**Kick-off: floor pump with air reservoir**

Cyclists who also own footballs and air beds want one pump for the garage. Quick strokes on a narrow tyre valve waste effort, so this hand-worked floor pump gets a reservoir that keeps air flowing while the handle goes up. We plan 100,000 a year at a factory cost below €9. There is no gauge.

**Pumping**
- Tyres to 5 bar. Barrel and reservoir must not yield at 15 bar.
- At least 330 cm³ swept per stroke, with no more than 450 N on the handle at 4 bar.
- Reservoir volume at least half of one stroke.

**Size**
- At most 670 mm high with the handle down, for a 700 mm shop shelf.
- At most 230 mm long at the base, and 1.5 kg.
- At least 160 mm of handle for two hands.
- Hose with at least 450 mm of free length.

**Handling**
- One foot holds the pump down, with up to 900 N.
- The handle takes a 500 N push at the bottom and a 300 N pull at the top.
- The hose goes on a valve and locks with one hand.
- Damp garages, −10 to +40 °C.

**It must fit**
- Schrader valves: 8V1, 7.7 mm, 32 threads an inch.
- Presta valves: 5V2, 5.2 mm, 24 threads an inch.
- Dunlop valves: 5V2 tip, 13.5 to 15.5 mm from under the nut to the tip.
- Balls, by a 2 mm needle, and air beds.
- All adapters stay with the pump.

**Shop**
We have welding, milling, automatic lathes, metal spinning, presses (deep drawing, but no necking dies), wire and tube bending, rubber moulding, and injection moulding with slides but no unscrewing cores. Die casters, platers, powder coaters and catalogue suppliers are nearby.

The designer's answer:

**What the hand and the shelf allow**

1. **Bore 35 mm, stroke 399 mm.** The area is 962 mm², so 4 bar needs 0.4 × 962 = 385 N, which leaves 65 N for friction and for opening the outlet valve. A 40 mm bore needs 503 N and fails. A 30 mm bore needs 467 mm of stroke for 330 cm³. With the 208 mm taken by base, piston, cap and handle it stands 675 mm high, over the limit. Ours sweeps 962 × 399 = 384 cm³.

2. **Load cases.** Air at 5 bar pushes back with 481 N. The 500 N push ends on the base, at the foot of the barrel. The 300 N pull runs through rod, cap, barrel and base to the user's foot.

**Where the reservoir goes**

3. **A separate bottle beside the barrel.** A jacket round the barrel is the alternative. For 192 cm³, half our stroke, over 475 mm it needs a 44.3 mm bore. In 1 mm steel it weighs 0.53 kg, replaces a bottle of about 0.1 kg and takes the pump past 1.5 kg. Aluminium would pass on mass, but the jacket is a second long tube with a large seal at each end. The bottle needs one seal. It is 52 mm across and holds about 210 cm³, some 170 of it in the straight part. Its axis is 48 mm from the barrel's, which leaves a 3 mm gap and keeps the base short.

4. **Steel barrel, 38 × 1.5 mm.** Aluminium would save about 0.44 kg that the mass limit doesn't ask for, so the cost aim decides for stock steel tube. A 2 mm wall on the same bore adds 0.24 kg and breaks the mass limit.

5. **Aluminium 3003 bottle, spun in one piece.** It has no seam to leak. Spinning and necking-in need formers, where drawing would also need necking dies that we lack. The wall is 2 mm, so that even a soft dome holds 15 bar; the neck is bored out to 1.5 mm for its O-ring.

**One base for foot, sockets and air**

6. **A single PP-GF30 moulding.** A plate with separate fittings would add joints and leak paths. This base combines two sockets, the air ducts, the valve housing, a 73 × 51 mm tread on two keels and two ribbed feet that reach 75 mm out to the sides. If the whole 500 N push leans on the tip of one, 52.5 mm from the socket, its root of about 670 mm³ sees 39 MPa. Further out it is worse: where the ribs end, 6 mm from the tip, the bare 24 × 3 mm plate has 36 mm³ and sees 83 MPa, about the strength of PP-GF30. The ribs must run higher there and reach the tip. At 100,000 a year the cost aim supports a mould with a side core for the valve bore.

7. **Both tubes screw in with M38×1.** The threads are tapped after moulding. Each tube passes over a 1.5 mm O-ring on a plug in the socket; the 1.15 mm gap squeezes it 23%. A plain pilot on the tube starts the thread true.

**Letting air in one way**

8. **The piston's O-ring is also the intake valve.** A tightly grooved ring would need a separate intake valve. This 29 × 3.5 mm ring is 36 mm outside, so the bore drags it, and it floats 2 mm in its groove. On the downstroke it seals under the acetal crown. On the upstroke it rests on a vented steel washer and air passes behind it. The crown is 34.4 mm, 0.3 mm clear a side for warm days.

9. **A 6 mm rubber ball checks the outlet.** It sits in a 90° seat between barrel and reservoir, so the reservoir holds pressure during the upstroke. The outlet elbow's tip houses its spring and limits its lift to 2 mm. At 15 bar the air pushes the elbow out with about 115 N (1.5 MPa on 9.9 mm); a spring pin holds it.

**Ending the stroke softly**

10. **Rod of 8 mm C45.** With the handle pushed right down, 470 mm lies between piston and cap. Its Euler load is π² × 210,000 × 201 / 470² = 1.9 kN. High in the stroke the air is barely compressed and the push is small.

11. **Rubber at both ends.** A 14 mm bumper in the barrel's foot takes the push: 500 N over its 309 mm² support is 1.6 MPa. A light spring holds the resting handle 5 mm above that landing. A 70 mm rubber sleeve ends the upstroke and keeps piston and rod guide about 72 mm apart, which steadies the raised handle.

12. **Handle bar in PP-GF30 round a brass M8 insert.** With 250 N a hand at 61 mm, the moment just outside the centre boss, 10 mm from the middle, is 12.8 N·m. The bar there is a 30 mm tube with a bore of about 24.4 mm, or 1,500 mm³, so it sees 8.5 MPa. Soft grips bring the handle to 184 mm.

**One chuck, five loose fittings**

13. **A lever chuck rather than a screwed connector,** because one hand must lock it. A quarter turn moves a plunger 2 mm. It squeezes a 7.9 mm gasket on the 7.7 mm stem and pushes a pin 1.8 mm into the valve to open it. A fixed pin stops every stem at the same depth.

14. **The adapters use the same gasket.** Cones, needle and Presta adapter have shanks of Schrader size. A Dunlop valve gets a sprung clip that hooks under its nut and presses a rubber seat on its tip. The spring gives an estimated 23 N, which the clip's levers, 11.5 mm against 22, turn into 12 N at the tip; air at 5 bar on the 5.2 mm tip pushes with 10.6 N. That leaves too little to seal with, so the clip needs a stiffer spring. All hang from a soft tether on the hose, so they go to the tyre.

**Making it**

- Base, handle bar, elbow, chuck body, lever, plunger and cap, clip jaws, top cap, holder, piston, cones, tether and grips: injection moulded. Elbow, chuck body, bar and one clip jaw are moulded round brass. The cap's thread is cut on a lathe.
- Barrel: sawn, threaded and powder coated with bore and threads masked.
- Rod: drawn bar, turned, threaded and blackened.
- Hose fittings, Presta adapter and clip nipple: turned brass, nickel plated.
- Piston washer: blanked. Handle collar: cold headed and tapped.
- Springs and hanger: formed wire. Ferrules: cut from thin aluminium tube.
- Bumper and bump stop: cut from rubber tube. Gasket and clip seat: compression moulded.
- Bought: hose, O-rings, ball, M6 lock nut, thrust washer, pins, rivets, insert and ball needle.

**Putting it together**

1. Lay the O-rings on the plugs and screw in the reservoir. Press the bumper into the barrel and screw that in.
2. Build the piston on the rod, add the bump stop, grease it and enter it in the barrel.
3. Try the cap on the barrel to see where its thread tightens. Take it off and snap the hose holder on; its twelve notches let the clip face forward within 15°. Screw the cap down.
4. Add buffer spring, collar and bar; jam the collar against the insert and push on the grips.
5. Build the chuck: lever, plunger, stop pin, gasket, then weld the cap.
6. Thread hanger and ferrules on the hose, fit elbow and chuck, and crimp.
7. Drop in the ball, plug in the elbow and drive its pin.
8. Leak test, then hang tether, adapters and clip.

**Check against the brief**

| Target | Verdict |
|---|---|
| Cost below €9 | Not costed. It favours the steel barrel and one-piece base |
| 5 bar working | To be tested for leaks and for the push: 481 N before friction and the outlet valve, which may take it past 500 N |
| No yield at 15 bar | Barrel met: 1.5 × 17.5 / 0.85 = 31 MPa at its thin pilot, where S235 yields at 235. Reservoir holds by estimate: if spinning leaves the dome soft, its edge would yield from about 13 bar with a 1.5 mm wall. The 2 mm wall above its neck is good for about 13 × 2 / 1.5 = 17 bar even when soft, at a cost of some 25 g and 9 cm³. To be tested |
| 330 cm³ a stroke | Met, 384 |
| 450 N at 4 bar | To be tested: 385 N plus ring friction and the outlet valve's spring |
| Reservoir half a stroke | Met, 55% |
| Height 670 mm | Met, 607 |
| Length 230 mm | Met, about 206 from outlet to toe |
| Mass 1.5 kg | Met, 1.37 |
| Handle 160 mm | Met, 184 |
| Free hose 450 mm | Met, 560 less 24 on the barbs = 536 |
| Foot 900 N | To be tested |
| Push 500 N | Rod and bar hold by calculation; piston and bumper to be tested, and the side feet once their ribs run higher and reach the tips |
| Pull 300 N | To be tested, chiefly the arm between barrel and tread |
| One-handed locking | To be tested |
| Damp, −10 to +40 °C | To be tested |
| Valves, balls, air beds | A fitting for each, but the Dunlop clip needs a stiffer spring and the Presta adapter an undercut for its O-ring; then seals to be tested |
| Adapters stay with the pump | To be tested: all hang on the hose, but each comes off for use and the pegs' hold is unproven |

**Trade-offs I accept, and two further points still open**

- Open: the Presta adapter's O-ring is only pressed into its recess and can be lost, and then the valve won't seal. The recess needs an undercut that holds it.
- Open: inside corners under the tread are sharp, which raises the stress under a 900 N foot. They must get a radius before the mould is cut.
- The base mould has a delicate upright shut-off beside the tread.
- The chuck plunger's gate must be trimmed flush, as it runs about 0.2 mm from the bore.

One weakness I don't accept: with the handle raised and no foot on the tread, a base without side feet tips on a slope of less than 4°, and the pump can fall on a child. With them the centre of mass is about 363 mm up and 57 mm inside the nearest tipping edge. That gives arctan(57 / 363) = 9°, where a 15% garage ramp slopes 8.5°. They cost some 13.5 cm³ of plastic and a larger mould. A light knock can still topple the pump with its handle up, so the instructions say to leave it down, and the stance has to be tried.

design.py (build123d, millimetres) builds the pieces and their assembly, and ends with product, the parts list, where each made piece names the folder of its shop programs. Its other words: bodies: what moves as one, the first standing still; joins: how the copies of a body hold; joints: a tree, each at 0 in the pose drawn; holds_by: the pair that keeps a setting, or hand, or load; flexible: thin and springy; stops: copies that meet at the end of a range; followers: pushed along until they touch; springs: their two ends; order: each copy with the way it comes from, and how far; show: about six seconds of the product at work; set: formed after fitting; along: threaded on before the wire is fixed; tube: a soft hose that may be pinched shut; bends: pressed aside as the other moves; carries: the load of its use; yearly: how many are made in a year; spec: the ratings, loads, sizes and flows of such a product. Part 1 of 2:

FILE: design.py
"""Floor pump with a side air reservoir, a lever chuck and a bunch of adapters."""
from math import cos, radians, sin, sqrt, tan

from build123d import *


DRAFT, CORE_DRAFT = 1.5, 0.6  # degrees: outer walls; cores and ribs
CORD, CORD_GAP, CORD_ROOM = 1.5, 1.2, 2.4  # small O-rings: cord, the gap that squeezes it, room beside it
SCHRADER_D, SCHRADER_PITCH = 7.7, 25.4 / 32  # tyre valve thread 8V1
PRESTA_D, PRESTA_PITCH = 5.2, 25.4 / 24  # tyre valve thread 5V2

# Barrel and reservoir: each screws into the base with M38x1, passes over an O-ring and tightens on the socket's floor
BARREL_D, BARREL_L = 38, 497
PITCH = 1  # cut in base and top cap after moulding, for want of unscrewing cores
TUBE_WALL, BARREL_THREAD, THREAD_LEAD = 1.5, 9, 0.6
PILOT_D, PILOT_L, FOOT_THREAD = 36.7, 4, 8.5  # a plain pilot starts the foot's thread true
RING_LEAD_L, RING_LEAD_ANGLE = 1, 20  # leads an O-ring into the greased bore
TANK_X, TANK_RISE, TANK_D, TANK_L, CROWN_R, KNUCKLE_R = -48, 2.5, 52, 132, 36, 7
NECK_IN_R, NECK_OUT_R, NECK_ANGLE = 3, 7, 72.5
NECK_L, TANK_WALL = 13.5, 2  # the bottle's wall above its neck, which holds 15 bar even if spinning leaves it soft

# Base
WALL, FLOOR_Z = 3, 11.5
SOCKET_D, SOCKET_H, WEB_W, WEB_H, BLEND_R = 45, 27, 28, 14, 1.8
MOUTH_D, MOUTH_L = 38.2, 4.5  # the plain mouth steadies the tube above its thread
PLUG_H, PLUG_BORE, PLUG_RING = 2.5, 26, 32.5  # the hollow plug on a socket's floor, and the bore of its O-ring
FOOT_D, FOOT_H, STEP_D, STEP_H = 52, 3, 47.5, 6
SIDE_Y, SIDE_W, SIDE_H, SIDE_PEAK, SIDE_RIB_X = 75, 24, 24, 33, 9  # side feet; their ribs slope down from a peak over the barrel's axis
LOBE_X, LOBE_Y, LOBE_D = -60, 15.5, 18
ARM_W, ARM_END_W, ARM_H = 34, 28, 15
TONGUE_X, TONGUE_W, TONGUE_RAMP = 25, 21, 6
TREAD_X, TREAD_L, TREAD_W, TREAD_H, TREAD_R, TOE_R = 42, 73, 51, 22, 11, 23
SKIRT_Z, LIP_X, LIP_Z = 14, 100, 10
KEEL_Z, KEEL_X, HEEL_X, HEEL_W, RIB = 9, 68, 104, 24, 2.4  # ribs and foot under the tread

# Check valve, in a bore along x from the outlet to the barrel
VALVE_Z, MOUTH_X, BOSS_W, BOSS_H, BOSS_L = 7.5, -75, 17.5, 16, 14
CHAMBER_D, SEAT_X, DUCT_D, PORT_D, PORT_XS = 8, -40, 3.8, 4, (-9, -47)
BALL_D, BALL_LIFT = 6, 2
CHECK_WIRE, CHECK_D, CHECK_POCKET, CHECK_POCKET_D, CHECK_SLOT = 0.3, 4, 10, 4.6, 2.4

# Outlet and hose
ELBOW_D, ELBOW_ARM, ELBOW_H, ELBOW_WAIST = 13, 9, 15, 11
KEY_AF, KEY_L, LAND_END, ELBOW_NECK, ELBOW_BORE = 10.5, 6, 8.5, 7.5, 3.4  # the spigot's hexagon, O-ring seat and passage
LOCK_PIN_D, LOCK_PIN_L, LOCK_PIN_WALL = 2.5, 12, 0.5  # ISO 8752
TAIL_HEX, TAIL_HEX_H, STEM_D, STEM_H = 12, 4, 8, 2
TAIL_L, STEM_L, ROOT_D, ROOT_GROOVE_D, ROOT_GROOVE_W = 11, 5.5, 6.6, 5.2, 1  # the moulded-in roots of tail and stem
BARB_D, BARB_L, BARB_BORE, BARB_ROOT_D, BARB_RISE, BARB_STEP, BARBS = 5.8, 12, 2.6, 6.4, 2, 3, 3
HOSE_D, HOSE_BORE = 10, 5
FERRULE_D, FERRULE_WALL, FERRULE_L = 11.5, 0.5, 11
CRIMP_ZS, CRIMP_W, CRIMP_DEPTH = (5, 8), 2.2, 0.7  # two rings, crimped in behind the barbs
HOSE_Y, HOSE_R, HOSE_LEADS = -29, 120, (58.5, 52)
HOSE_RUN = [(-80, -12.5, 148), (-45, -24, 193), (6, HOSE_Y, 246), (30.5, HOSE_Y, 322), (31, HOSE_Y, 390)]

# Top cap and hose holder
CAP_D, CAP_SKIRT, CAP_TOP, CAP_FLANGE_D = 42, 9, 4.5, 43.5
CAP_BOSS_D, CAP_BOSS_H = 12, 2.5
GUIDE_BORE, VENT_D, VENT_R = 8.3, 3, 14
RELIEF_D, RELIEF_L, CAP_RECESS, BEAD_H, BEAD_L = 38.4, 2, 0.6, 0.35, 1.6
HOLDER_D, HOLDER_H, HOLDER_X, HOLDER_WALL = 46, 5, 26, 2.7
HOLDER_PLAY = 0.25  # room between the band and the cap's bead, so that it always clicks in
HOLDER_MOUTH, HOLDER_MOUTH_ANGLE, HOLDER_CORE_D = 8.2, -25, 8
HOLDER_KEY_W, HOLDER_KEY_H, HOLDER_NOTCHES = 2, 0.7, 12  # two keys on the cap; the band goes on them wherever the cap has come tight

# Rod, piston and handle
ROD_D, ROD_PITCH = 8, 1.25
ROD_L, ROD_THREAD, ROD_LEAD = 572, 35, 0.8
STUD_D, STUD_L, STUD_THREAD, STUD_PITCH = 6, 21, 13, 1  # the rod's lower end, which carries the piston
NUT_AF, NUT_H, NUT_HEX_H = 10, 7, 5.2  # ISO 7040 M6
THRUST_WASHER_D, THRUST_WASHER_T = 18, 1.6  # ISO 7093 M6
PISTON_D, PISTON_CROWN, PISTON_HUB, PISTON_WALL, FLAT_DEPTH = 34.4, 3.5, 14, 2.2, 0.35
LAND_D, LAND_L, RING_BORE, RING_CORD = 25, 5.5, 29, 3.5  # the ring touches the barrel only
WASHER_D, WASHER_T, WASHER_BORE, WASHER_VENT_D, WASHER_VENT_R, WASHER_VENTS = 33.6, 1.5, 6.4, 4, 12.5, 8
BUMP_D, BUMP_BORE, BUMP_T = 16, 7.4, 70  # ends the upstroke with piston and guide well apart
BUMPER_D, BUMPER_BORE, BUMPER_T = 35.5, 22.5, 14  # ends the downstroke
BUFFER_D, BUFFER_WIRE, BUFFER_L, BUFFER_COILS = 11, 1, 49, 7
BUFFER_TRAVEL = 5  # from rest until the piston lands on the bumper
COLLAR_D, COLLAR_TOP_D, COLLAR_H = 10.8, 13, 8
COLLAR_AF = 11  # spanner flats, to jam it against the insert
BAR_D, BAR_BOSS_D, BAR_DROP = 30, 20, 17
BAR_L, BAR_BORE, BAR_POST_D, BAR_HOLE_L = 176, 26, 15, 28.5
INSERT_D, INSERT_L = 9, 25  # knurled brass insert M8, moulded in
GRIP_X, GRIP_L, GRIP_D, RIM_D, RIM_W = 30, 62, 33, 34.6, 3
PAD_X, PAD_W, PAD_DROP, PAD_H = 27, 18, 4, 1
GRIP_BORE, GRIP_BARB_D, GRIP_BARB_L, GRIP_BARB_XS = 29.3, 30.8, 2.5, (34, 81)

# Chuck: x runs from the lever pin to the nozzle, the hose enters from -z
CHUCK_AT, CHUCK_TILT = (31.5, HOSE_Y, 563.5), 17
CHUCK_D, CHUCK_FRONT_D, CHUCK_BACK_D, CHUCK_BACK = 19.4, 18.4, 11, -9
INLET_X, INLET_W, INLET_L, INLET_DROP = 11, 11, 15.5, 12.5
SEAM_X, NOZZLE_X, NOZZLE_WALL, NOZZLE_BORE = 22, 26.5, 1.5, 8.6
CHUCK_BORE, NOSE_D, GLAND_X, GLAND_L, SPINDLE_D = 11.9, 15, 6.1, 3.3, 8.5
WELD_D, WELD_L, TRAP_D, TRAP_L = 15.3, 1.4, 14.1, 0.6  # shear joint: a band on the nose melts in the cap's bore, and its flash fills the groove behind it
STOP_X, STOP_D, STOP_L, STOP_Z = 18.1, 2.5, 10, -2.5  # ISO 2338 pin that the mouth of a valve or adapter comes up against
SLOT_W, SLOT_FLOOR = 6.4, -4.5
CAM_OPEN, CAM_SHUT, CAM_R, CAM_BACK = 3.5, 5.5, 2.2, 5  # flats of the cam, the corner between them, the face that ends the swing
LEVER_W, LEVER_L, LEVER_TOP, PADDLE_W, PADDLE_L, PADDLE_T = 6, 36, 6, 11, 11, 4
PLUNGER_D, PLUNGER_L, PLUNGER_TAPER, PLUNGER_TRAVEL = 11.4, 14.8, 2.2, 2.3
PLUNGER_BORE, PLUNGER_SLOT, PLUNGER_FLOOR = 8.2, 3, 5.2
PIN_D, PIN_BACK = 2, 0.2  # opens a Schrader core; unlocked, its tip lies behind the stop
SLEEVE_D, SLEEVE_BORE, SLEEVE_L, WAIST_W, WAIST_DEPTH = 12, 7.9, 6.8, 4.2, 1
RIVET_D, RIVET_BORE, RIVET_HEAD, RIVET_GRIP, RIVET_HOLE = 4, 3, 6, 15.6, 4.2  # DIN 7340, as set

# Adapters: they hang on the hose below the chuck, and go to the tyre with it
WIRE_D, HANGER_DROP, HANGER_L = 1.5, 23.5, 13
EYE_ANGLE, HOOK_R, HOOK_ANGLE = 310, 3, 250  # its eye grips the hose, its hook takes the tether
TETHER_T, TETHER_W, TETHER_HUB, LEAN = 2, 3, 8, 36
TETHER_EYE = 1.2  # stretched over the wire
TETHER_TAIL, CONE_ROOTS, NEEDLE_ROOT = (-4.5, 17), [(19, -15), (0.5, -21.5)], (30.5, -22.5)
TETHER_WEB = [(-2, 8), (-1, -4), (4.5, -6), (10.5, -14), (15, -12), (26, -19), (12.5, -5)]
BUTTON_AT, BUTTON_D, BUTTON_H, BUTTON_STEM, BUTTON_BITE = (0, -6), 6.5, 7, 4, 0.8  # on the tether's back, for the clip
PEG_D, PEG_L, PEG_GAP = 3, 5, 2.5
PEG_STEM, PEG_BITE = 2.6, 0.25  # a peg's soft barb exceeds the bore by the bite
CONE_D, CONE_TIP_D, CONE_L, CONE_COLLAR, SHANK_L = 10, 6, 30, 6, 8.5
NEEDLE_D, NEEDLE_L, NEEDLE_SHANK, NEEDLE_HEAD, KNURL_D = 2, 14, 7, 9, 8.2
ADAPTER_L, ADAPTER_SHANK = 15, 9
ADAPTER_BORE, PRESTA_L, SHANK_NECK, SHANK_RELIEF = 4.2, 6.5, 6.6, 1.2  # the bore passes a Presta valve's nut
ADAPTER_RECESS_D, ADAPTER_RECESS_L, ADAPTER_RING, ADAPTER_CORD = 6.7, 1.2, 5, 1

# Dunlop clip, for valves of 13.5 to 15.5 from under the nut to the 5V2 tip: x runs from the nipple to the handles
CLIP_LEAN, CLIP_HANG, CLIP_L, CLIP_NOSE_D, CLIP_NOSE_L, JAW_T = 6, 45, 55, 19.5, 8.8, 3
CLIP_T, PIVOT_X, LUG_L, LUG_T, CLIP_OPEN = 22, 22, 8.6, 2.5, 17
FORK_W, NUT_SEAT_D, NUT_SEAT_DEPTH = 8.4, 11, 0.8
CLIP_SPRING_X, CLIP_SPRING_D, CLIP_WIRE, SHUT_POST_X = 33.5, 10, 1.3, 14
CUP_D, CUP_BORE, CUP_FLOOR, NIPPLE_FLANGE, NIPPLE_FLANGE_T = 14, 10, 3.5, 9.5, 1
NIPPLE_L, NIPPLE_BORE = 10, 3
NIPPLE_SEAT, SPIGOT_D, SPIGOT_BARB_D, SPIGOT_L = 8.2, 4.6, 5.4, 2
SEAT_D, SEAT_T, SEAT_BORE, TIP_BORE, TIP_L = 10.4, 6, 2.6, 5, 3

# Places that follow from the sizes
BARREL_BORE = BARREL_D - 2 * TUBE_WALL
SOCKETS = [(0, 0), (TANK_X, TANK_RISE)]  # x and rise
CAP_Z = FLOOR_Z + BARREL_L
CAP_GROOVE_L = HOLDER_H + HOLDER_PLAY
BUFFER_Z = CAP_Z + CAP_TOP + CAP_BOSS_H
HANDLE_Z = BUFFER_Z + BUFFER_L + COLLAR_H + BAR_DROP
BUMPER_Z = FLOOR_Z + PLUG_H
WASHER_Z = BUMPER_Z + BUMPER_T + BUFFER_TRAVEL
PISTON_Z = WASHER_Z + WASHER_T
CROWN_Z = PISTON_Z + LAND_L + PISTON_CROWN
BUMP_Z = CROWN_Z + THRUST_WASHER_T
STROKE = CAP_Z + CAP_RECESS - BUMP_Z - BUMP_T
RING_FLOAT = LAND_L - RING_CORD
ELBOW_X = MOUTH_X - ELBOW_ARM
LOCK_PIN_AT = (MOUTH_X + KEY_L / 2, KEY_AF / 2)
BALL_X = SEAT_X + CHAMBER_D / 2 - BALL_D / 2 * sqrt(2)  # the ball in its 90 degree seat
PRONG_X = BALL_X - BALL_LIFT - sqrt(BALL_D**2 - CHECK_POCKET_D**2) / 2
CHECK_X = PRONG_X - CHECK_POCKET
CHECK_L = BALL_X - sqrt((BALL_D / 2) ** 2 - (CHECK_D / 2 - CHECK_WIRE) ** 2) - CHECK_X
NOSE_X = NOZZLE_X - NOZZLE_WALL
EYE_R = (HOSE_D - 0.2 + WIRE_D) / 2
ALONG_X = Rot(0, 90, 0)
CHUCK = Pos(CHUCK_AT) * Rot(0, CHUCK_TILT, 0)
BAR_INSERT = Pos(0, 0, -BAR_DROP) * Rot(180, 0, 0)
STEM_PLACE = Pos(INLET_X, 0, -INLET_DROP) * Rot(180, 0, 0)
STOP_PLACE = Pos(STOP_X - STOP_D / 2, 0, STOP_Z - STOP_L)
OUTLET = Pos(ELBOW_X, 0, VALVE_Z + ELBOW_H + TAIL_HEX_H)
INLET = CHUCK * STEM_PLACE * Pos(0, 0, STEM_H)
HANGER = INLET * Pos(0, 0, HANGER_DROP) * Rot(180, 0, 0)
TETHER = Pos((HANGER * Pos(HANGER_L + HOOK_R, -EYE_R - HOOK_R)).position) * Rot(90, 0, 0)
CLIP = TETHER * Pos(*BUTTON_AT, -BUTTON_H) * Rot(180, 0, 0) * Rot(0, 0, CLIP_LEAN - 90) * Pos(-CLIP_HANG, 0, 0)
CUT = Mode.SUBTRACT


def at(place, x=0, y=0, z=0):
    return tuple((place * Pos(x, y, z)).position)


def post(d, start, end, draft=0, mode=Mode.ADD):
    """A round post or hole along z, d across at its start, that narrows by the draft toward its end."""
    height = abs(end - start)
    with Locations(Pos(0, 0, (start + end) / 2) * Rot(0 if end > start else 180, 0, 0)):
        if draft:
            Cone(d / 2, d / 2 - height * tan(radians(draft)), height, mode=mode)
        else:
            Cylinder(d / 2, height, mode=mode)


def rib(length, width, start, end, draft=CORE_DRAFT, mode=Mode.ADD):
    """A rib or pocket along z, length by width at its start, that narrows by the draft toward its end."""
    plan = Plane.XY.offset(start) * Face.make_rect(length, width)
    add(extrude(plan, end - start, taper=draft, mode=Mode.PRIVATE), mode=mode)


def ring(d, bore, height):
    with BuildPart() as part:
        post(d, 0, height)
        post(bore, 0, height, mode=CUT)
    return part.part


def hexagon(af, start, end, draft=0, mode=Mode.ADD):
    """A hexagon along z, with two corners on x."""
    corners = [Vector(af / sqrt(3), 0, start).rotate(Axis.Z, angle) for angle in range(0, 360, 60)]
    add(extrude(Face(Wire.make_polygon(corners)), end - start, dir=(0, 0, 1), taper=draft, mode=Mode.PRIVATE), mode=mode)


def root(length):
    """The root of a hose fitting, below z = 0: the plastic shrinks on to it and locks in its two grooves."""
    with BuildPart() as part:
        post(ROOT_D, 0, -length)
        for k in (1, 2):
            with Locations((0, 0, -k * length / 3 - ROOT_GROOVE_W / 2)):
                add(ring(ROOT_D + 1, ROOT_GROOVE_D, ROOT_GROOVE_W), mode=CUT)
    return part.part


def barbed(start, length):
    """Makes a hose fitting of its collar: a root below it, saw-tooth barbs from the height start, and the passage."""
    add(root(length))
    post(HOSE_BORE, start, start + BARB_L)
    for k, d in enumerate([BARB_ROOT_D] + BARBS * [BARB_D]):
        with Locations((0, 0, start + k * BARB_STEP + BARB_RISE / 2)):
            Cone(d / 2, HOSE_BORE / 2, BARB_RISE)
    post(BARB_BORE, -length, start + BARB_L, mode=CUT)


def peg_place(end):
    """On the tether: z runs from an arm's end along its peg."""
    return Pos(end) * Rot(0, 0, -LEAN) * Rot(90, 0, 0)


ADAPTER = TETHER * peg_place(NEEDLE_ROOT) * Rot(180, 0, 0) * Pos(0, 0, PEG_GAP)


def valve_bore():
    """The valve bore along z from its mouth: hexagon, O-ring seat with its lead-in, ball chamber, seat and duct."""
    with BuildPart() as bore:
        seat, gland = SEAT_X - MOUTH_X, ELBOW_NECK + 2 * CORD_GAP
        hexagon(KEY_AF + 0.25, 0, KEY_L + 0.2, CORE_DRAFT)
        post(KEY_AF + 0.1, KEY_L + 0.2, KEY_L + 1.4, RING_LEAD_ANGLE)
        post(gland, KEY_L, LAND_END + CORD_ROOM)
        post(CHAMBER_D + 0.5, LAND_END + CORD_ROOM, seat, CORE_DRAFT)
        post(CHAMBER_D, seat, seat + (CHAMBER_D - DUCT_D) / 2 + 0.1, 45)
        post(DUCT_D, seat + 2, PORT_XS[0] - MOUTH_X + PORT_D / 2 + 0.5, CORE_DRAFT)
    return Pos(MOUTH_X, 0, VALVE_Z) * ALONG_X * bore.part


def socket(core):
    """The room in a socket: plain mouth, M38x1, and round the plug a groove for the tube's pilot and the O-ring."""
    with BuildPart() as room:
        post(PILOT_D + 0.2, FLOOR_Z, SOCKET_H, -CORE_DRAFT)
        if not core:
            post(BARREL_D, FLOOR_Z + PILOT_L, SOCKET_H)
        post(MOUTH_D, SOCKET_H - MOUTH_L, SOCKET_H, -CORE_DRAFT)
        post(BARREL_BORE - 2 * CORD_GAP + 0.1, FLOOR_Z, FLOOR_Z + PLUG_H, mode=CUT)
        post(PLUG_BORE, FLOOR_Z + PLUG_H, FLOOR_Z, DRAFT)
    return room.part

def make_base(core=False):
    """core: as moulded, before its two threads are cut."""
    sockets, roof, crown = [(x, 0) for x, _ in SOCKETS], WEB_H - WALL, WEB_H - 0.3
    with BuildPart() as base:
        # Tread, with a deeper lip at its toe
        with BuildSketch(Plane.XY.offset(LIP_Z)) as tread:
            with Locations((TREAD_X + TREAD_L / 2, 0)):
                Rectangle(TREAD_L, TREAD_W)
            fillet(tread.vertices().group_by(Axis.X)[0], TREAD_R)
            fillet(tread.vertices().group_by(Axis.X)[-1], TOE_R)
        extrude(amount=TREAD_H - LIP_Z, taper=DRAFT)
        fillet(base.edges().group_by(Axis.Z)[-1], 2.5)
        rib(2 * LIP_X, 2 * TREAD_W, LIP_Z, SKIRT_Z, 20, CUT)
        # Sockets, with the arm and the web blended into them
        with BuildPart() as trunk:
            with BuildSketch():
                Polygon((0, -ARM_W / 2), (TREAD_X + 1, -ARM_END_W / 2), (TREAD_X + 1, ARM_END_W / 2), (0, ARM_W / 2), align=None)
            extrude(amount=ARM_H, taper=DRAFT)
            fillet(trunk.edges().group_by(Axis.Z)[-1].sort_by(SortBy.LENGTH)[-2:], 2)
            for x, rise in SOCKETS[::-1]:
                with Locations((x, 0)):
                    post(SOCKET_D, 0, SOCKET_H + rise, 1)
            fillet(trunk.edges(Select.NEW).filter_by(lambda edge: edge.center().Z > 1), BLEND_R)
            fillet(trunk.edges().filter_by_position(Axis.Z, SOCKET_H - 1, 2 * SOCKET_H), 0.8)
        with BuildPart() as web:
            with Locations((TANK_X / 2, 0)):
                rib(-TANK_X, WEB_W, 0, WEB_H, DRAFT)
                fillet(web.edges().group_by(Axis.Z)[-1].filter_by(Axis.X), 2)
                rib(-TANK_X / 2, WALL, WEB_H, SOCKET_H - 1)
        # Tongue that ramps from the arm up to the tread
        with BuildPart() as tongue:
            with BuildSketch(Plane.XZ):
                Polygon((TONGUE_X, ARM_H), (TREAD_X + WALL, ARM_H), (TREAD_X + WALL, TREAD_H), (TONGUE_X + TONGUE_RAMP, TREAD_H), align=None)
            extrude(amount=TONGUE_W, both=True)
            rib(3 * TREAD_X, TONGUE_W, ARM_H, TREAD_H, 8, Mode.INTERSECT)
            fillet(tongue.edges().group_by(Axis.Z)[-1].filter_by_position(Axis.X, TONGUE_X, TREAD_X), 1.2)
        # Stepped feet
        with Locations(*sockets):
            post(STEP_D, 0, STEP_H, 5)
        post(FOOT_D, 0, FOOT_H, DRAFT)
        with Locations((LOBE_X, LOBE_Y), (LOBE_X, -LOBE_Y)):
            post(LOBE_D, 0, FOOT_H, DRAFT)
        # Ribbed feet to both sides, so that it stands with the handle up
        with BuildPart():
            with Locations((-SIDE_RIB_X, 0), (SIDE_RIB_X, 0)):
                rib(WALL, 2 * SIDE_Y - SIDE_W / 2, 0, SIDE_H)
            with BuildSketch(Plane.YZ):
                Polygon((-SIDE_Y, FOOT_H), (0, SIDE_PEAK), (SIDE_Y, FOOT_H), (SIDE_Y, 2 * SIDE_PEAK), (-SIDE_Y, 2 * SIDE_PEAK), align=None)
            extrude(amount=SIDE_W, both=True, mode=CUT)
            with BuildSketch():
                RectangleRounded(SIDE_W, 2 * SIDE_Y, SIDE_W / 3)
            extrude(amount=FOOT_H, taper=DRAFT)
        # Hollow underside
        with Locations(*sockets):
            post(SOCKET_D - 2 * WALL, 0, roof, DRAFT, CUT)
        with Locations(((TANK_X + TREAD_X) / 2 + WALL, 0)):
            rib(TREAD_X - TANK_X + 2 * WALL, WEB_W - 2 * WALL, 0, roof, DRAFT, CUT)
        with Locations((TREAD_X, 0)):
            rib(2 * (TREAD_X - TONGUE_X - TONGUE_RAMP + 1), TONGUE_W - 2 * WALL, roof, TREAD_H - WALL, 8, CUT)
            rib(2 * (TREAD_X - TONGUE_X), WEB_W - 2 * WALL - 1, roof, ARM_H - WALL, DRAFT, CUT)
        with BuildSketch(Plane.XY.offset(LIP_Z)):
            add(tread.sketch_local)
            offset(amount=-WALL)
        extrude(amount=TREAD_H - WALL - LIP_Z, taper=DRAFT, mode=CUT)
        post(SOCKET_D - 2 * WALL + 1, FLOOR_Z - WALL, FLOOR_Z, -DRAFT)
        # Two keels carry the tread from the arm to its foot
        with BuildPart() as keels:
            with Locations(*[((TREAD_X + HEEL_X) / 2, side * (ARM_END_W - WALL) / 2) for side in (-1, 1)]):
                rib(HEEL_X - TREAD_X + 1, WALL + 0.2, TREAD_H - WALL, 0)
            with BuildSketch(Plane.XZ):
                Polygon((TREAD_X + 1, 0), (HEEL_X + 1, 0), (HEEL_X + 1, KEEL_Z), (KEEL_X, KEEL_Z), align=None)
            extrude(amount=TREAD_W, both=True, mode=CUT)
        with Locations((HEEL_X, 0)):
            rib(WALL + 0.2, HEEL_W, TREAD_H - WALL, 0)
        with Locations(*sockets):
            rib(RIB, SOCKET_D - 2 * WALL + 1, crown, 1)
        # Housing of the valve bore
        with BuildPart() as boss:
            with Locations((MOUTH_X + BOSS_L / 2, 0)):
                rib(BOSS_L, BOSS_W, 0, BOSS_H)
            fillet(boss.edges().group_by(Axis.Z)[-1].filter_by(Axis.X), 5)
        for d, end in ((CHAMBER_D + 5, SEAT_X + 4), (DUCT_D + 5, PORT_XS[0] + PORT_D + 1)):
            with BuildSketch(Plane.YZ.offset(MOUTH_X + BOSS_L - 1)):
                with Locations((0, VALVE_Z)):
                    Circle(d / 2)
                    Trapezoid(d + 0.4, crown - VALVE_Z, 88.6, rotation=180, align=(Align.CENTER, Align.MAX))
            extrude(amount=end - MOUTH_X - BOSS_L + 1)
        # Sockets, ports, valve bore and the hole for the elbow's pin
        with Locations(*[(x, 0, rise) for x, rise in SOCKETS]):
            add(socket(core), mode=CUT)
        with Locations((TANK_X, 0, TANK_RISE)):
            post(MOUTH_D, SOCKET_H - 1.2, SOCKET_H, -40, CUT)  # room for the reservoir's shoulder
        with Locations(*[(x, 0) for x in PORT_XS]):
            post(PORT_D, FLOOR_Z + TANK_RISE, VALVE_Z, CORE_DRAFT, CUT)
        add(valve_bore(), mode=CUT)
        with Locations(LOCK_PIN_AT):
            post(LOCK_PIN_D, 0, BOSS_H, mode=CUT)
    return base.part


def foot_cut():
    """What is turned off a tube's foot, for the pilot and the O-ring's lead-in."""
    with BuildPart() as cut:
        post(BARREL_D + 2, 0, PILOT_L + 1)
        post(PILOT_D, 0, PILOT_L, mode=CUT)
        post(PILOT_D, PILOT_L, PILOT_L + 1, -45, CUT)
        post(BARREL_BORE, RING_LEAD_L, 0, -RING_LEAD_ANGLE)
    return cut.part


def make_barrel():
    with BuildPart() as barrel:
        post(BARREL_D, 0, BARREL_L)
        chamfer(barrel.edges().group_by(Axis.Z)[-1], THREAD_LEAD)
        post(BARREL_BORE, 0, BARREL_L, mode=CUT)
        post(BARREL_BORE, BARREL_L - RING_LEAD_L, BARREL_L, -RING_LEAD_ANGLE, CUT)
        add(foot_cut(), mode=CUT)
    return barrel.part


def tank_form(inset=0):
    """The bottle as a solid, less the inset all round."""
    with BuildPart() as form:
        with BuildSketch(Plane.XZ) as half:
            with Locations((0, TANK_L - CROWN_R)):
                Circle(CROWN_R - inset)
            Rectangle(2 * CROWN_R, TANK_L - CROWN_R / 2, align=(Align.CENTER, Align.MIN))
            with BuildSketch(mode=Mode.INTERSECT):
                with BuildLine():
                    neck = Polyline((0, TANK_L), (0, 0), (BARREL_D / 2 - inset, 0), (BARREL_D / 2 - inset, NECK_L))
                    flare = JernArc(neck @ 1, (0, 1), NECK_IN_R + inset, -NECK_ANGLE)
                    belly = JernArc(flare @ 1, flare % 1, NECK_OUT_R - inset, NECK_ANGLE)
                    Polyline(belly @ 1, ((belly @ 1).X, TANK_L), (0, TANK_L))
                make_face()
            fillet(half.vertices().group_by(Axis.X)[-1].sort_by(Axis.Y)[-1], KNUCKLE_R - inset)
        revolve(axis=Axis.Z)
    return form.part


def make_reservoir_shell():
    """One seamless bottle, necked in at its mouth. Spun, for want of necking dies behind the draw press."""
    with BuildPart() as shell:
        add(tank_form())
        add(tank_form(TANK_WALL), mode=CUT)
        post(BARREL_BORE, 0, NECK_L + NECK_IN_R, mode=CUT)  # the neck is bored for its O-ring
        add(foot_cut(), mode=CUT)
    return shell.part


def make_check_spring():
    return ring(CHECK_D, CHECK_D - 2 * CHECK_WIRE, CHECK_L)


def make_elbow():
    """Its spigot plugs the valve bore, upright on a hexagon and held by a pin. The slotted tip houses the check spring and stops the ball."""
    key, land, tip = ELBOW_ARM + KEY_L, ELBOW_ARM + LAND_END, PRONG_X - ELBOW_X
    with BuildPart() as elbow:
        post(ELBOW_D, -ELBOW_D / 2, ELBOW_H)
        fillet(elbow.edges().group_by(Axis.Z)[0], ELBOW_D / 2 - 1)
        with Locations(ALONG_X):
            post(ELBOW_WAIST, 0, ELBOW_ARM)
            post(ELBOW_D, ELBOW_ARM - 1.5, ELBOW_ARM)
            hexagon(KEY_AF, ELBOW_ARM, key)
            post(ELBOW_NECK + 2 * CORD_GAP - 0.25, key, land)
            post(ELBOW_NECK + 0.1, land, tip, CORE_DRAFT)
            post(CHECK_POCKET_D, tip, tip - CHECK_POCKET, CORE_DRAFT, CUT)
            post(ELBOW_BORE, tip - CHECK_POCKET, -BARB_BORE / 2, CORE_DRAFT, CUT)
            rib(2 * ELBOW_NECK, CHECK_SLOT, tip, tip - CHECK_POCKET / 2, mode=CUT)
        with Locations(Pos(LOCK_PIN_AT) * Pos(-ELBOW_X, 0)):
            post(LOCK_PIN_D + 0.05, -ELBOW_D, ELBOW_D, mode=CUT)
        with Locations((0, 0, ELBOW_H)):
            add(root(TAIL_L), mode=CUT)
        post(BARB_BORE, ELBOW_H, 0, mode=CUT)
    return elbow.part


def make_elbow_pin():
    with BuildPart() as pin:
        post(LOCK_PIN_D, 0, -LOCK_PIN_L)
        chamfer(pin.edges().filter_by(GeomType.CIRCLE), LOCK_PIN_WALL / 2)
        post(LOCK_PIN_D - 2 * LOCK_PIN_WALL, 0, -LOCK_PIN_L, mode=CUT)
        with Locations((0, LOCK_PIN_D / 2)):
            rib(0.3, LOCK_PIN_D, 0, -LOCK_PIN_L, 0, CUT)
    return pin.part


def make_hose_tail():
    with BuildPart() as tail:
        hexagon(TAIL_HEX, 0, TAIL_HEX_H)
        post(TAIL_HEX - 0.4, TAIL_HEX_H, 0, -45, Mode.INTERSECT)
        barbed(TAIL_HEX_H, TAIL_L)
    return tail.part


def make_chuck_stem():
    with BuildPart() as stem:
        post(STEM_D, 0, STEM_H)
        barbed(STEM_H, STEM_L)
    return stem.part


def make_hose():
    """Straight over both barbs; between them it swings across the front of the barrel and through its holder."""
    with BuildPart() as hose:
        with BuildLine():
            FilletPolyline(OUTLET.position, at(OUTLET, z=HOSE_LEADS[0]), *HOSE_RUN, at(INLET, z=HOSE_LEADS[1]), INLET.position, radius=HOSE_R)
        with BuildSketch(Plane(OUTLET)):
            Circle(HOSE_D / 2)
            Circle(HOSE_BORE / 2, mode=CUT)
        sweep()
    return hose.part


def make_ferrule():
    r, crimp = FERRULE_D / 2, [(0, -CRIMP_W / 2), (CRIMP_DEPTH, -CRIMP_W / 6), (CRIMP_DEPTH, CRIMP_W / 6), (0, CRIMP_W / 2)]
    outside = [(r, 0), *[(r - depth, z + rise) for z in CRIMP_ZS for depth, rise in crimp], (r, FERRULE_L)]
    with BuildPart() as ferrule:
        with BuildSketch(Plane.XZ):
            Polygon(*outside, *[(x - FERRULE_WALL, z) for x, z in reversed(outside)], align=None)
        revolve(axis=Axis.Z)
    return ferrule.part


def make_top_cap(core=0):
    """z = 0 rests on the barrel's end."""
    with BuildPart() as cap:
        post(CAP_FLANGE_D, 0, CAP_TOP, DRAFT)
        fillet(cap.edges().group_by(Axis.Z)[-1], 1)
        post(CAP_D, 0, -CAP_SKIRT, CORE_DRAFT)
        post(CAP_D + 2 * BEAD_H, -CAP_GROOVE_L, -CAP_GROOVE_L - BEAD_L, 18)  # the holder snaps over it
        rib(CAP_D + 2 * HOLDER_KEY_H, HOLDER_KEY_W, 0, -CAP_GROOVE_L)
        post(CAP_BOSS_D + 1, CAP_TOP, CAP_TOP + CAP_BOSS_H, 10)
        post(BARREL_D - core, -CAP_SKIRT, 0, CORE_DRAFT if core else 0, CUT)
        if not core:
            post(RELIEF_D, -RELIEF_L, 0, mode=CUT)
        post(RELIEF_D, -CAP_SKIRT, 1 - CAP_SKIRT, mode=CUT)
        post(BARREL_D - 5, 0, CAP_RECESS, 30, CUT)
        post(GUIDE_BORE + 0.1, 0, CAP_TOP + CAP_BOSS_H, CORE_DRAFT, CUT)
        with PolarLocations(VENT_R, 3, 90):
            post(VENT_D, 0, CAP_TOP, mode=CUT)
    return cap.part


def make_hose_holder():
    """A band round the cap, drawn out to a clip that the hose snaps into; z = 0 is its upper face."""
    clip = Vector(HOLDER_X, HOSE_Y)
    with BuildPart() as holder:
        with BuildSketch():
            Circle(HOLDER_D / 2)
            with Locations(clip):
                Circle(HOSE_D / 2 + HOLDER_WALL)
            with BuildSketch(mode=Mode.PRIVATE) as web:
                with Locations(clip / 2):
                    Trapezoid(HOLDER_D / 2, clip.length, 82, rotation=clip.get_signed_angle(Vector(0, 1)))
            add(web.sketch_local)
        extrude(amount=-HOLDER_H, taper=CORE_DRAFT)
        post(CAP_D, 0, -HOLDER_H, CORE_DRAFT, CUT)
        with PolarLocations(CAP_D / 2, HOLDER_NOTCHES):
            rib(2 * HOLDER_KEY_H + 0.1, HOLDER_KEY_W + 0.2, 0, -HOLDER_H, mode=CUT)
        with Locations(clip):
            post(HOSE_D - 0.2, 0, -HOLDER_H, CORE_DRAFT, CUT)
            with Locations(Rot(0, 0, HOLDER_MOUTH_ANGLE) * Pos(HOSE_D / 2, 0, 0)):
                rib(HOSE_D, HOLDER_MOUTH, 0, -HOLDER_H, mode=CUT)
        with Locations(clip.normalized() * (HOLDER_D + HOLDER_CORE_D) / 2):
            post(HOLDER_CORE_D, 0, -HOLDER_H, CORE_DRAFT, CUT)
    return holder.part


def make_rod():
    with BuildPart() as rod:
        post(ROD_D, STUD_L, ROD_L)
        post(STUD_D, 0, STUD_L)
        chamfer(rod.edges().group_by(Axis.Z)[-1], ROD_LEAD)
        chamfer(rod.edges().group_by(Axis.Z)[0], THREAD_LEAD)
    return rod.part


def make_piston():
    """The large O-ring floats clear of the land. Under the crown it seals on that plain face; on the washer it lets air in, down the flats and behind it.
    A small one seals the hub on the stud."""
    top = LAND_L + PISTON_CROWN
    with BuildPart() as piston:
        post(PISTON_D, LAND_L, top, CORE_DRAFT)
        with PolarLocations(PISTON_D / 2, 6, 30):
            rib(2 * FLAT_DEPTH, PISTON_D / 2, LAND_L, top, -CORE_DRAFT, CUT)
        post(LAND_D, LAND_L, 0, CORE_DRAFT)
        post(LAND_D - 2 * PISTON_WALL, 0, LAND_L, CORE_DRAFT, CUT)
        post(PISTON_HUB, LAND_L, 0, CORE_DRAFT)
        with Locations(Rot(0, 0, 45), Rot(0, 0, -45)):
            rib(LAND_D - PISTON_WALL, 2, LAND_L, 0)
        post(STUD_D + 0.4, 0, top, CORE_DRAFT, CUT)
        post(STUD_D + 2 * CORD_GAP, top, top - CORD_ROOM, mode=CUT)
    return piston.part


def make_piston_washer():
    with BuildPart() as washer:
        add(ring(WASHER_D, WASHER_BORE, WASHER_T))
        with PolarLocations(WASHER_VENT_R, WASHER_VENTS):
            post(WASHER_VENT_D, 0, WASHER_T, mode=CUT)
    return washer.part


def make_lock_nut():
    with BuildPart() as nut:
        hexagon(NUT_AF, 0, NUT_HEX_H)
        post(NUT_AF - 0.6, NUT_HEX_H, NUT_H, 20)
        post(STUD_D, 0, NUT_H, mode=CUT)
    return nut.part


def make_thrust_washer():
    return ring(THRUST_WASHER_D, WASHER_BORE, THRUST_WASHER_T)


def make_bump_stop():
    return ring(BUMP_D, BUMP_BORE, BUMP_T)


def make_foot_bumper():
    return ring(BUMPER_D, BUMPER_BORE, BUMPER_T)


def make_buffer_spring():
    return ring(BUFFER_D, BUFFER_D - 2 * BUFFER_WIRE, BUFFER_L)


COLLAR_PROFILE = [(COLLAR_D / 2, 0), (COLLAR_D / 2, 2.5), (COLLAR_TOP_D / 2, COLLAR_H - 1.5), (COLLAR_TOP_D / 2, COLLAR_H)]


def make_handle_collar():
    with BuildPart() as collar:
        with BuildSketch(Plane.XZ):
            Polygon((ROD_D / 2, 0), *COLLAR_PROFILE, (ROD_D / 2, COLLAR_H), align=None)
        revolve(axis=Axis.Z)
        hexagon(COLLAR_AF, 0, COLLAR_H, mode=Mode.INTERSECT)
    return collar.part


def make_handle_bar():
    with BuildPart() as bar:
        with Locations(ALONG_X):
            post(BAR_D, -BAR_L / 2, BAR_L / 2)
        chamfer(bar.edges().filter_by(GeomType.CIRCLE), 0.6)
        post(BAR_BOSS_D, -BAR_D / 3, 2.5 - BAR_DROP, 5)
        post(BAR_BOSS_D - 0.8, 2.5 - BAR_DROP, -BAR_DROP, 48)
        with Locations(ALONG_X):
            for side in (-1, 1):
                for x in GRIP_BARB_XS:  # they keep the grips on
                    post(GRIP_BARB_D, side * x, side * (x + GRIP_BARB_L), 10)
                post(BAR_BORE, side * BAR_L / 2, side * WALL / 2, CORE_DRAFT, CUT)
        post(BAR_POST_D, -BAR_BORE / 2, BAR_BORE / 2)
        post(INSERT_D, -BAR_DROP, INSERT_L - BAR_DROP, mode=CUT)
        post(ROD_D + 0.3, INSERT_L - BAR_DROP, BAR_HOLE_L - BAR_DROP, CORE_DRAFT, CUT)
    return bar.part


def make_handle_insert():
    with BuildPart() as insert:
        post(INSERT_D, 0, -INSERT_L)
        post(ROD_D, 0, -INSERT_L, mode=CUT)
    return insert.part


def make_grip():
    """Along x from its open end: a rim at each end and a finger pad that wraps the underside."""
    with BuildPart() as grip:
        with Locations(ALONG_X):
            post(GRIP_D, 1, GRIP_L - 2)
            post(GRIP_D - 2, GRIP_L - 2, GRIP_L, 60)
        with BuildPart() as rims:
            with Locations(ALONG_X):
                for start in (0, GRIP_L - 1.5 - RIM_W):
                    post(RIM_D, start, start + RIM_W)
            fillet(rims.edges().filter_by(GeomType.CIRCLE), 1)
        with BuildPart():
            with BuildSketch(Plane.XZ):
                with Locations((PAD_X, -PAD_DROP - GRIP_D / 2)):
                    SlotOverall(GRIP_D, PAD_W, rotation=90)
            extrude(amount=GRIP_D, both=True)
            with Locations(ALONG_X):
                post(GRIP_D + 2 * PAD_H, 0, GRIP_L, mode=Mode.INTERSECT)
        with Locations(ALONG_X):
            post(GRIP_BORE, 0, BAR_L / 2 - GRIP_X, mode=CUT)
    return grip.part


def chuck_slot():
    """The lever's room, open at the top and the back."""
    with BuildPart() as slot:
        with Locations((CAM_BACK + 0.15 - CHUCK_D, 0)):
            rib(2 * CHUCK_D, SLOT_W + 0.3, CHUCK_D / 2 + 1, SLOT_FLOOR)
    return slot.part

def chuck_bore():
    """Along x: guide of the plunger's spindle, O-ring gland with its lead-in, and the room for plunger and gasket."""
    gland = GLAND_X + GLAND_L
    with BuildPart() as bore:
        with Locations(ALONG_X):
            post(SPINDLE_D + 0.3, GLAND_X, CAM_OPEN - 0.5, CORE_DRAFT)
            post(SPINDLE_D + 2 * CORD_GAP, gland, GLAND_X, CORE_DRAFT)
            post(CHUCK_BORE - 0.35, gland + 0.6, gland, 30)
            post(CHUCK_BORE, NOSE_X, gland + 0.6, CORE_DRAFT)
    return bore.part

def make_chuck_body():
    trap, band = SEAM_X + TRAP_L, SEAM_X + TRAP_L + WELD_L
    with BuildPart() as body:
        with BuildSketch() as half:
            Polygon((CHUCK_BACK, 0), (SEAM_X, 0), (SEAM_X, CHUCK_FRONT_D / 2), (-2, CHUCK_D / 2), (CHUCK_BACK, CHUCK_BACK_D / 2), align=None)
            fillet(half.vertices().sort_by(Axis.Y)[-1], 15)
            fillet(half.vertices().group_by(Axis.X)[0].sort_by(Axis.Y)[-1], 2)
        revolve(axis=Axis.X)
        with Locations(ALONG_X):
            post(TRAP_D, SEAM_X, trap)
            post(WELD_D, trap, band)
            post(WELD_D, band, band + 0.3, 45)
            post(NOSE_D - 0.1, band, NOSE_X)
        with BuildSketch():
            with Locations((INLET_X + (INLET_L - INLET_W) / 2, 0)):
                SlotOverall(INLET_L, INLET_W)
        extrude(amount=-INLET_DROP)
        with Locations(STEM_PLACE):
            add(root(STEM_L), mode=CUT)
            post(BARB_BORE, 0, -INLET_DROP, mode=CUT)
        with Locations(STOP_PLACE):
            post(STOP_D + 0.05, 0, STOP_L, mode=CUT)
        add([chuck_bore(), chuck_slot()], mode=CUT)
        with Locations(Rot(90, 0, 0), Rot(-90, 0, 0)):
            post(RIVET_HOLE + 0.1, RIVET_GRIP / 2, 0, CORE_DRAFT, CUT)
            post(RIVET_HEAD + 1, RIVET_GRIP / 2, CHUCK_D, -20, CUT)
    return body.part


def make_chuck_lever():
    """In line it frees the gasket; turned up it rests on the high flat, just past the cam's corner."""
    neck = PADDLE_L - LEVER_L - 2
    with BuildPart() as lever:
        with BuildSketch(Plane.XZ) as side:
            Polygon((CAM_OPEN, -CAM_OPEN), (CAM_OPEN, CAM_SHUT), (-CAM_R, CAM_SHUT), (-3, CAM_BACK), (CHUCK_BACK - 1, CAM_BACK), (CHUCK_BACK - 2, LEVER_TOP),
                    (neck, LEVER_TOP), (neck, LEVER_TOP - PADDLE_T), (CHUCK_BACK + 2, SLOT_FLOOR), (-5, SLOT_FLOOR), (-3, -CAM_OPEN), align=None)
            fillet(side.vertices().group_by(Axis.X)[-1], CAM_R)
            Circle(RIVET_HOLE / 2, mode=CUT)
        extrude(amount=LEVER_W / 2, both=True)
        with BuildSketch(Plane.XZ):
            with Locations((PADDLE_L / 2 - LEVER_L, LEVER_TOP - PADDLE_T / 2)):
                RectangleRounded(PADDLE_L, PADDLE_T + 0.6, 1.6)
        extrude(amount=PADDLE_W / 2, both=True, taper=3)
    return lever.part


def make_chuck_plunger():
    """Along z from the cam: a spindle that slides in the O-ring, a cup that passes over the valve to squeeze the gasket, and the centre pin.
    The cup's slot lets the air in and clears the stop pin."""
    spindle = GLAND_X + CORD + 0.3 - CAM_OPEN
    with BuildPart() as plunger:
        post(SPINDLE_D, 0, spindle)
        post(PLUNGER_D, PLUNGER_L, spindle, PLUNGER_TAPER)
        post(PLUNGER_BORE, PLUNGER_L, PLUNGER_FLOOR, CORE_DRAFT, CUT)
        with Locations((PLUNGER_D / 2, 0)):
            rib(PLUNGER_D / 2, PLUNGER_SLOT + 0.2, PLUNGER_L, PLUNGER_FLOOR, mode=CUT)
        post(PIN_D + 0.3, PLUNGER_FLOOR, STOP_X - PIN_BACK - CAM_OPEN, 1)
    return plunger.part


def make_chuck_gasket():
    """A Schrader stem or an adapter's shank passes right through it; squeezed by the plunger, it folds inward at its waist and grips."""
    r, middle = SLEEVE_D / 2, SLEEVE_L / 2
    with BuildPart() as gasket:
        post(SLEEVE_D, 0, SLEEVE_L)
        post(SLEEVE_BORE, 0, SLEEVE_L, mode=CUT)
        chamfer(gasket.edges().filter_by(GeomType.CIRCLE).group_by(SortBy.RADIUS)[0], 0.3)
        with BuildSketch(Plane.XZ):
            with Locations((r, middle)):
                Ellipse(WAIST_DEPTH, WAIST_W / 2)
        revolve(axis=Axis.Z, mode=CUT)
    return gasket.part


def make_chuck_cap():
    length = NOZZLE_X - SEAM_X
    with BuildPart() as cap:
        post(CHUCK_FRONT_D, 0, length, DRAFT)
        fillet(cap.edges().group_by(Axis.Z)[-1], 0.7)
        post(NOSE_D, 0, length - NOZZLE_WALL, mode=CUT)
        post(NOZZLE_BORE, 0, length, mode=CUT)
    return cap.part


def make_stop_pin():
    with BuildPart() as pin:
        post(STOP_D, 0, STOP_L)
        chamfer(pin.edges().filter_by(GeomType.CIRCLE), STOP_D / 10)
    return pin.part


def make_rivet():
    with BuildPart() as rivet:
        post(RIVET_D, -RIVET_GRIP / 2, RIVET_GRIP / 2)
        for side in (-1, 1):
            post(RIVET_HEAD, side * RIVET_GRIP / 2, side * (RIVET_GRIP / 2 + 0.6), 30)
        post(RIVET_BORE, -RIVET_GRIP, RIVET_GRIP, mode=CUT)
    return rivet.part


def make_hanger():
    """Flat in x and y, with the hose along z."""
    with BuildPart() as hanger:
        with BuildLine() as path:
            eye = CenterArc((0, 0), EYE_R, 270 - EYE_ANGLE, EYE_ANGLE)
            shank = Line(eye @ 1, (HANGER_L, -EYE_R))
            JernArc(shank @ 1, (1, 0), HOOK_R, -HOOK_ANGLE)
        with BuildSketch(Plane(eye @ 0, z_dir=eye % 0)):
            Circle(WIRE_D / 2)
        sweep(path=path.wire())
    return hanger.part


def peg(bore):
    """A peg along z, with one soft barb that bites in the bore."""
    post(PEG_STEM, 0, PEG_GAP)
    post(bore + 0.04, PEG_GAP, PEG_GAP + PEG_L - 2)
    post(bore + PEG_BITE, PEG_GAP + PEG_L - 2, PEG_GAP + PEG_L, 7)


def make_tether():
    """Flat in x and y, hung at its origin: a tail, three arms that end in pegs, and a button for the clip."""
    across = Vector(-cos(radians(LEAN)), sin(radians(LEAN))) * 7
    knees = [Vector(end) + across for end in CONE_ROOTS]
    strokes = [((0, 0), end) for end in (TETHER_TAIL, NEEDLE_ROOT, *knees)] + list(zip(knees, CONE_ROOTS))
    with BuildPart() as tether:
        with BuildSketch():
            with Locations((0, 0), BUTTON_AT):
                Circle(TETHER_HUB / 2)
            for start, end in strokes:
                run = Vector(end) - Vector(start)
                with Locations(Vector(start) + run / 2):
                    SlotCenterToCenter(run.length, TETHER_W, rotation=run.get_signed_angle(Vector(1, 0)))
            Polygon(*TETHER_WEB, align=None)
            Circle(TETHER_EYE / 2, mode=CUT)
        extrude(amount=TETHER_T / 2, both=True)
        with Locations(*[peg_place(end) for end in (*CONE_ROOTS, NEEDLE_ROOT)]):
            peg(PEG_D)
        with Locations(peg_place(NEEDLE_ROOT) * Rot(180, 0, 0)):
            peg(ADAPTER_BORE)
        with Locations(Pos(BUTTON_AT) * Rot(180, 0, 0)):
            post(BUTTON_D, 0, BUTTON_H, DRAFT)
            post(BUTTON_STEM, BUTTON_H, BUTTON_H + JAW_T)
            post(BUTTON_STEM + BUTTON_BITE, BUTTON_H + JAW_T, BUTTON_H + JAW_T + 2, 20)
    return tether.part


def make_cone_nozzle():
    """For air beds; the shank has the 8V1 size that the chuck grips."""
    with BuildPart() as cone:
        post(SCHRADER_D + 0.1, SHANK_L, 0, CORE_DRAFT)
        post(CONE_D, SHANK_L, SHANK_L + CONE_COLLAR, CORE_DRAFT)
        with Locations((0, 0, (SHANK_L + CONE_COLLAR + CONE_L) / 2)):
            Cone(CONE_D / 2 - 0.4, CONE_TIP_D / 2, CONE_L - SHANK_L - CONE_COLLAR)
        post(PEG_D, 0, PEG_L, mode=CUT)
        post(PEG_D, PEG_L, CONE_L, CORE_DRAFT, CUT)
    return cone.part


def make_ball_needle():
    """Its knurl passes the chuck's cap, so that the 8V1 shank fills the gasket."""
    with BuildPart() as needle:
        post(SCHRADER_D, 0, NEEDLE_SHANK)
        post(KNURL_D, NEEDLE_SHANK, NEEDLE_HEAD)
        post(NEEDLE_D, NEEDLE_HEAD, NEEDLE_HEAD + NEEDLE_L)
        post(PEG_D, 0, PEG_L + 0.5, mode=CUT)
        post(NEEDLE_D - 0.8, 0, NEEDLE_HEAD + NEEDLE_L, mode=CUT)
    return needle.part


def schrader_shank(length):
    """A male 8V1 thread from z = 0, with its lead and relief."""
    post(SCHRADER_D, 0.5, 0, 45)
    post(SCHRADER_D, 0.5, length - SHANK_RELIEF)
    post(SHANK_NECK, 0, length)


def make_presta_adapter():
    """Screws on a Presta valve (5V2) until the O-ring in its mouth meets the stem's shoulder."""
    with BuildPart() as adapter:
        schrader_shank(ADAPTER_SHANK)
        post(KNURL_D, ADAPTER_SHANK, ADAPTER_L)
        post(ADAPTER_BORE, 0, ADAPTER_L, mode=CUT)
        post(PRESTA_D, ADAPTER_L, ADAPTER_L - PRESTA_L, mode=CUT)
        post(ADAPTER_RECESS_D, ADAPTER_L, ADAPTER_L - ADAPTER_RECESS_L, mode=CUT)
        post(ADAPTER_RECESS_D, ADAPTER_L - ADAPTER_RECESS_L, ADAPTER_L - ADAPTER_RECESS_L - 1, 59, CUT)
    return adapter.part


def jaw(lug_y):
    """What both jaws of the clip have: plate, spring spigot and two lugs."""
    with BuildPart() as part:
        with BuildSketch():
            Circle(CLIP_NOSE_D / 2)
            with Locations((CLIP_L / 2, 0)):
                RectangleRounded(CLIP_L, RIVET_GRIP, 3)
            split(bisect_by=Plane.YZ.offset(-CLIP_NOSE_L))
        extrude(amount=JAW_T)
        with Locations((CLIP_SPRING_X, 0)):
            post(CLIP_SPRING_D - 2 * CLIP_WIRE - 0.5, JAW_T, JAW_T + 2, 10)
        with Locations((PIVOT_X, lug_y), (PIVOT_X, -lug_y)):
            rib(LUG_L, LUG_T, JAW_T, (CLIP_T + LUG_L) / 2)
        fillet(part.edges().group_by(Axis.Z)[-1].sort_by(SortBy.LENGTH)[:4], LUG_L / 2 - 0.5)
        with Locations(Pos(PIVOT_X, 0, CLIP_T / 2) * Rot(90, 0, 0)):
            post(RIVET_HOLE, -RIVET_GRIP, RIVET_GRIP, mode=CUT)
    return part.part


def nipple_head(start, mode=Mode.ADD):
    """The nipple's end, with the flange that the jaw is moulded round."""
    flange = start + CUP_FLOOR - SHANK_RELIEF
    post(NIPPLE_SEAT, start, start + CUP_FLOOR, mode=mode)
    post(NIPPLE_FLANGE, flange - NIPPLE_FLANGE_T, flange, mode=mode)


def make_clip_jaw():
    with BuildPart() as front:
        add(jaw((RIVET_GRIP - LUG_T) / 2))
        post(CUP_D, JAW_T, CUP_FLOOR + SEAT_T, DRAFT)
        post(CUP_BORE, CUP_FLOOR + SEAT_T, CUP_FLOOR, CORE_DRAFT, CUT)
        nipple_head(0, CUT)
        with Locations((CLIP_HANG, 0)):
            post(BUTTON_STEM, 0, JAW_T, mode=CUT)
    return front.part


def make_clip_fork():
    """Hooks under the nut of a Dunlop valve, which drops into a shallow seat; its two posts end the clip's swing."""
    swing = radians(CLIP_OPEN)
    open_post = CLIP_T / 2 + (CLIP_T / 2 - JAW_T - (CLIP_L - PIVOT_X) * sin(swing)) / cos(swing)
    with BuildPart() as fork:
        add(jaw((RIVET_GRIP - 3 * LUG_T) / 2 - 0.2))
        for x, height in ((SHUT_POST_X, CLIP_T - JAW_T), (CLIP_L - 1, open_post)):
            with Locations((x, 0)):
                rib(2, 7, JAW_T, height)
        post(NUT_SEAT_D, JAW_T - NUT_SEAT_DEPTH, JAW_T, -20, CUT)
        with BuildSketch():
            with Locations((-CLIP_NOSE_D / 2, 0)):
                SlotCenterToCenter(CLIP_NOSE_D, FORK_W)
        extrude(amount=JAW_T, mode=CUT)
    return fork.part


def make_clip_nipple():
    """Its barbed spigot holds the rubber seat and keeps the air from getting behind it."""
    floor = NIPPLE_L + CUP_FLOOR
    with BuildPart() as nipple:
        schrader_shank(NIPPLE_L)
        nipple_head(NIPPLE_L)
        post(SPIGOT_D, floor, floor + SPIGOT_L)
        post(SPIGOT_BARB_D, floor + SHANK_RELIEF, floor + SPIGOT_L)
        post(NIPPLE_BORE, 0, floor + SPIGOT_L, mode=CUT)
    return nipple.part


def make_clip_seat():
    """Stretched over the nipple's spigot; its socket centres and grips the 5V2 tip of a Dunlop valve, which seals on the web."""
    with BuildPart() as seat:
        post(SEAT_D, 0, SEAT_T)
        post(SEAT_BORE, 0, SEAT_T, mode=CUT)
        post(SPIGOT_D - 0.2, 0, SPIGOT_L, mode=CUT)
        post(TIP_BORE, SEAT_T - TIP_L, SEAT_T, mode=CUT)
        post(TIP_BORE, SEAT_T - TIP_L / 2, SEAT_T, -35, CUT)
    return seat.part


def make_clip_spring():
    return ring(CLIP_SPRING_D, CLIP_SPRING_D - 2 * CLIP_WIRE, CLIP_T - 2 * JAW_T)


def make_o_ring(bore, cord=CORD):
    return Torus((bore + cord) / 2, cord / 2)


if __name__ == "__main__":
    ferrule, grip, rivet, cone, plug_ring = make_ferrule(), make_grip(), make_rivet(), make_cone_nozzle(), make_o_ring(PLUG_RING)
    assembly = Compound(children=[
        make_base(),  # Base-1
        *[Pos(x, 0, FLOOR_Z + rise + PLUG_H / 2) * plug_ring for x, rise in SOCKETS],  # Socket O-ring
        Pos(0, 0, FLOOR_Z) * make_barrel(),  # Barrel-1
        Pos(0, 0, BUMPER_Z) * make_foot_bumper(),  # Foot bumper-1
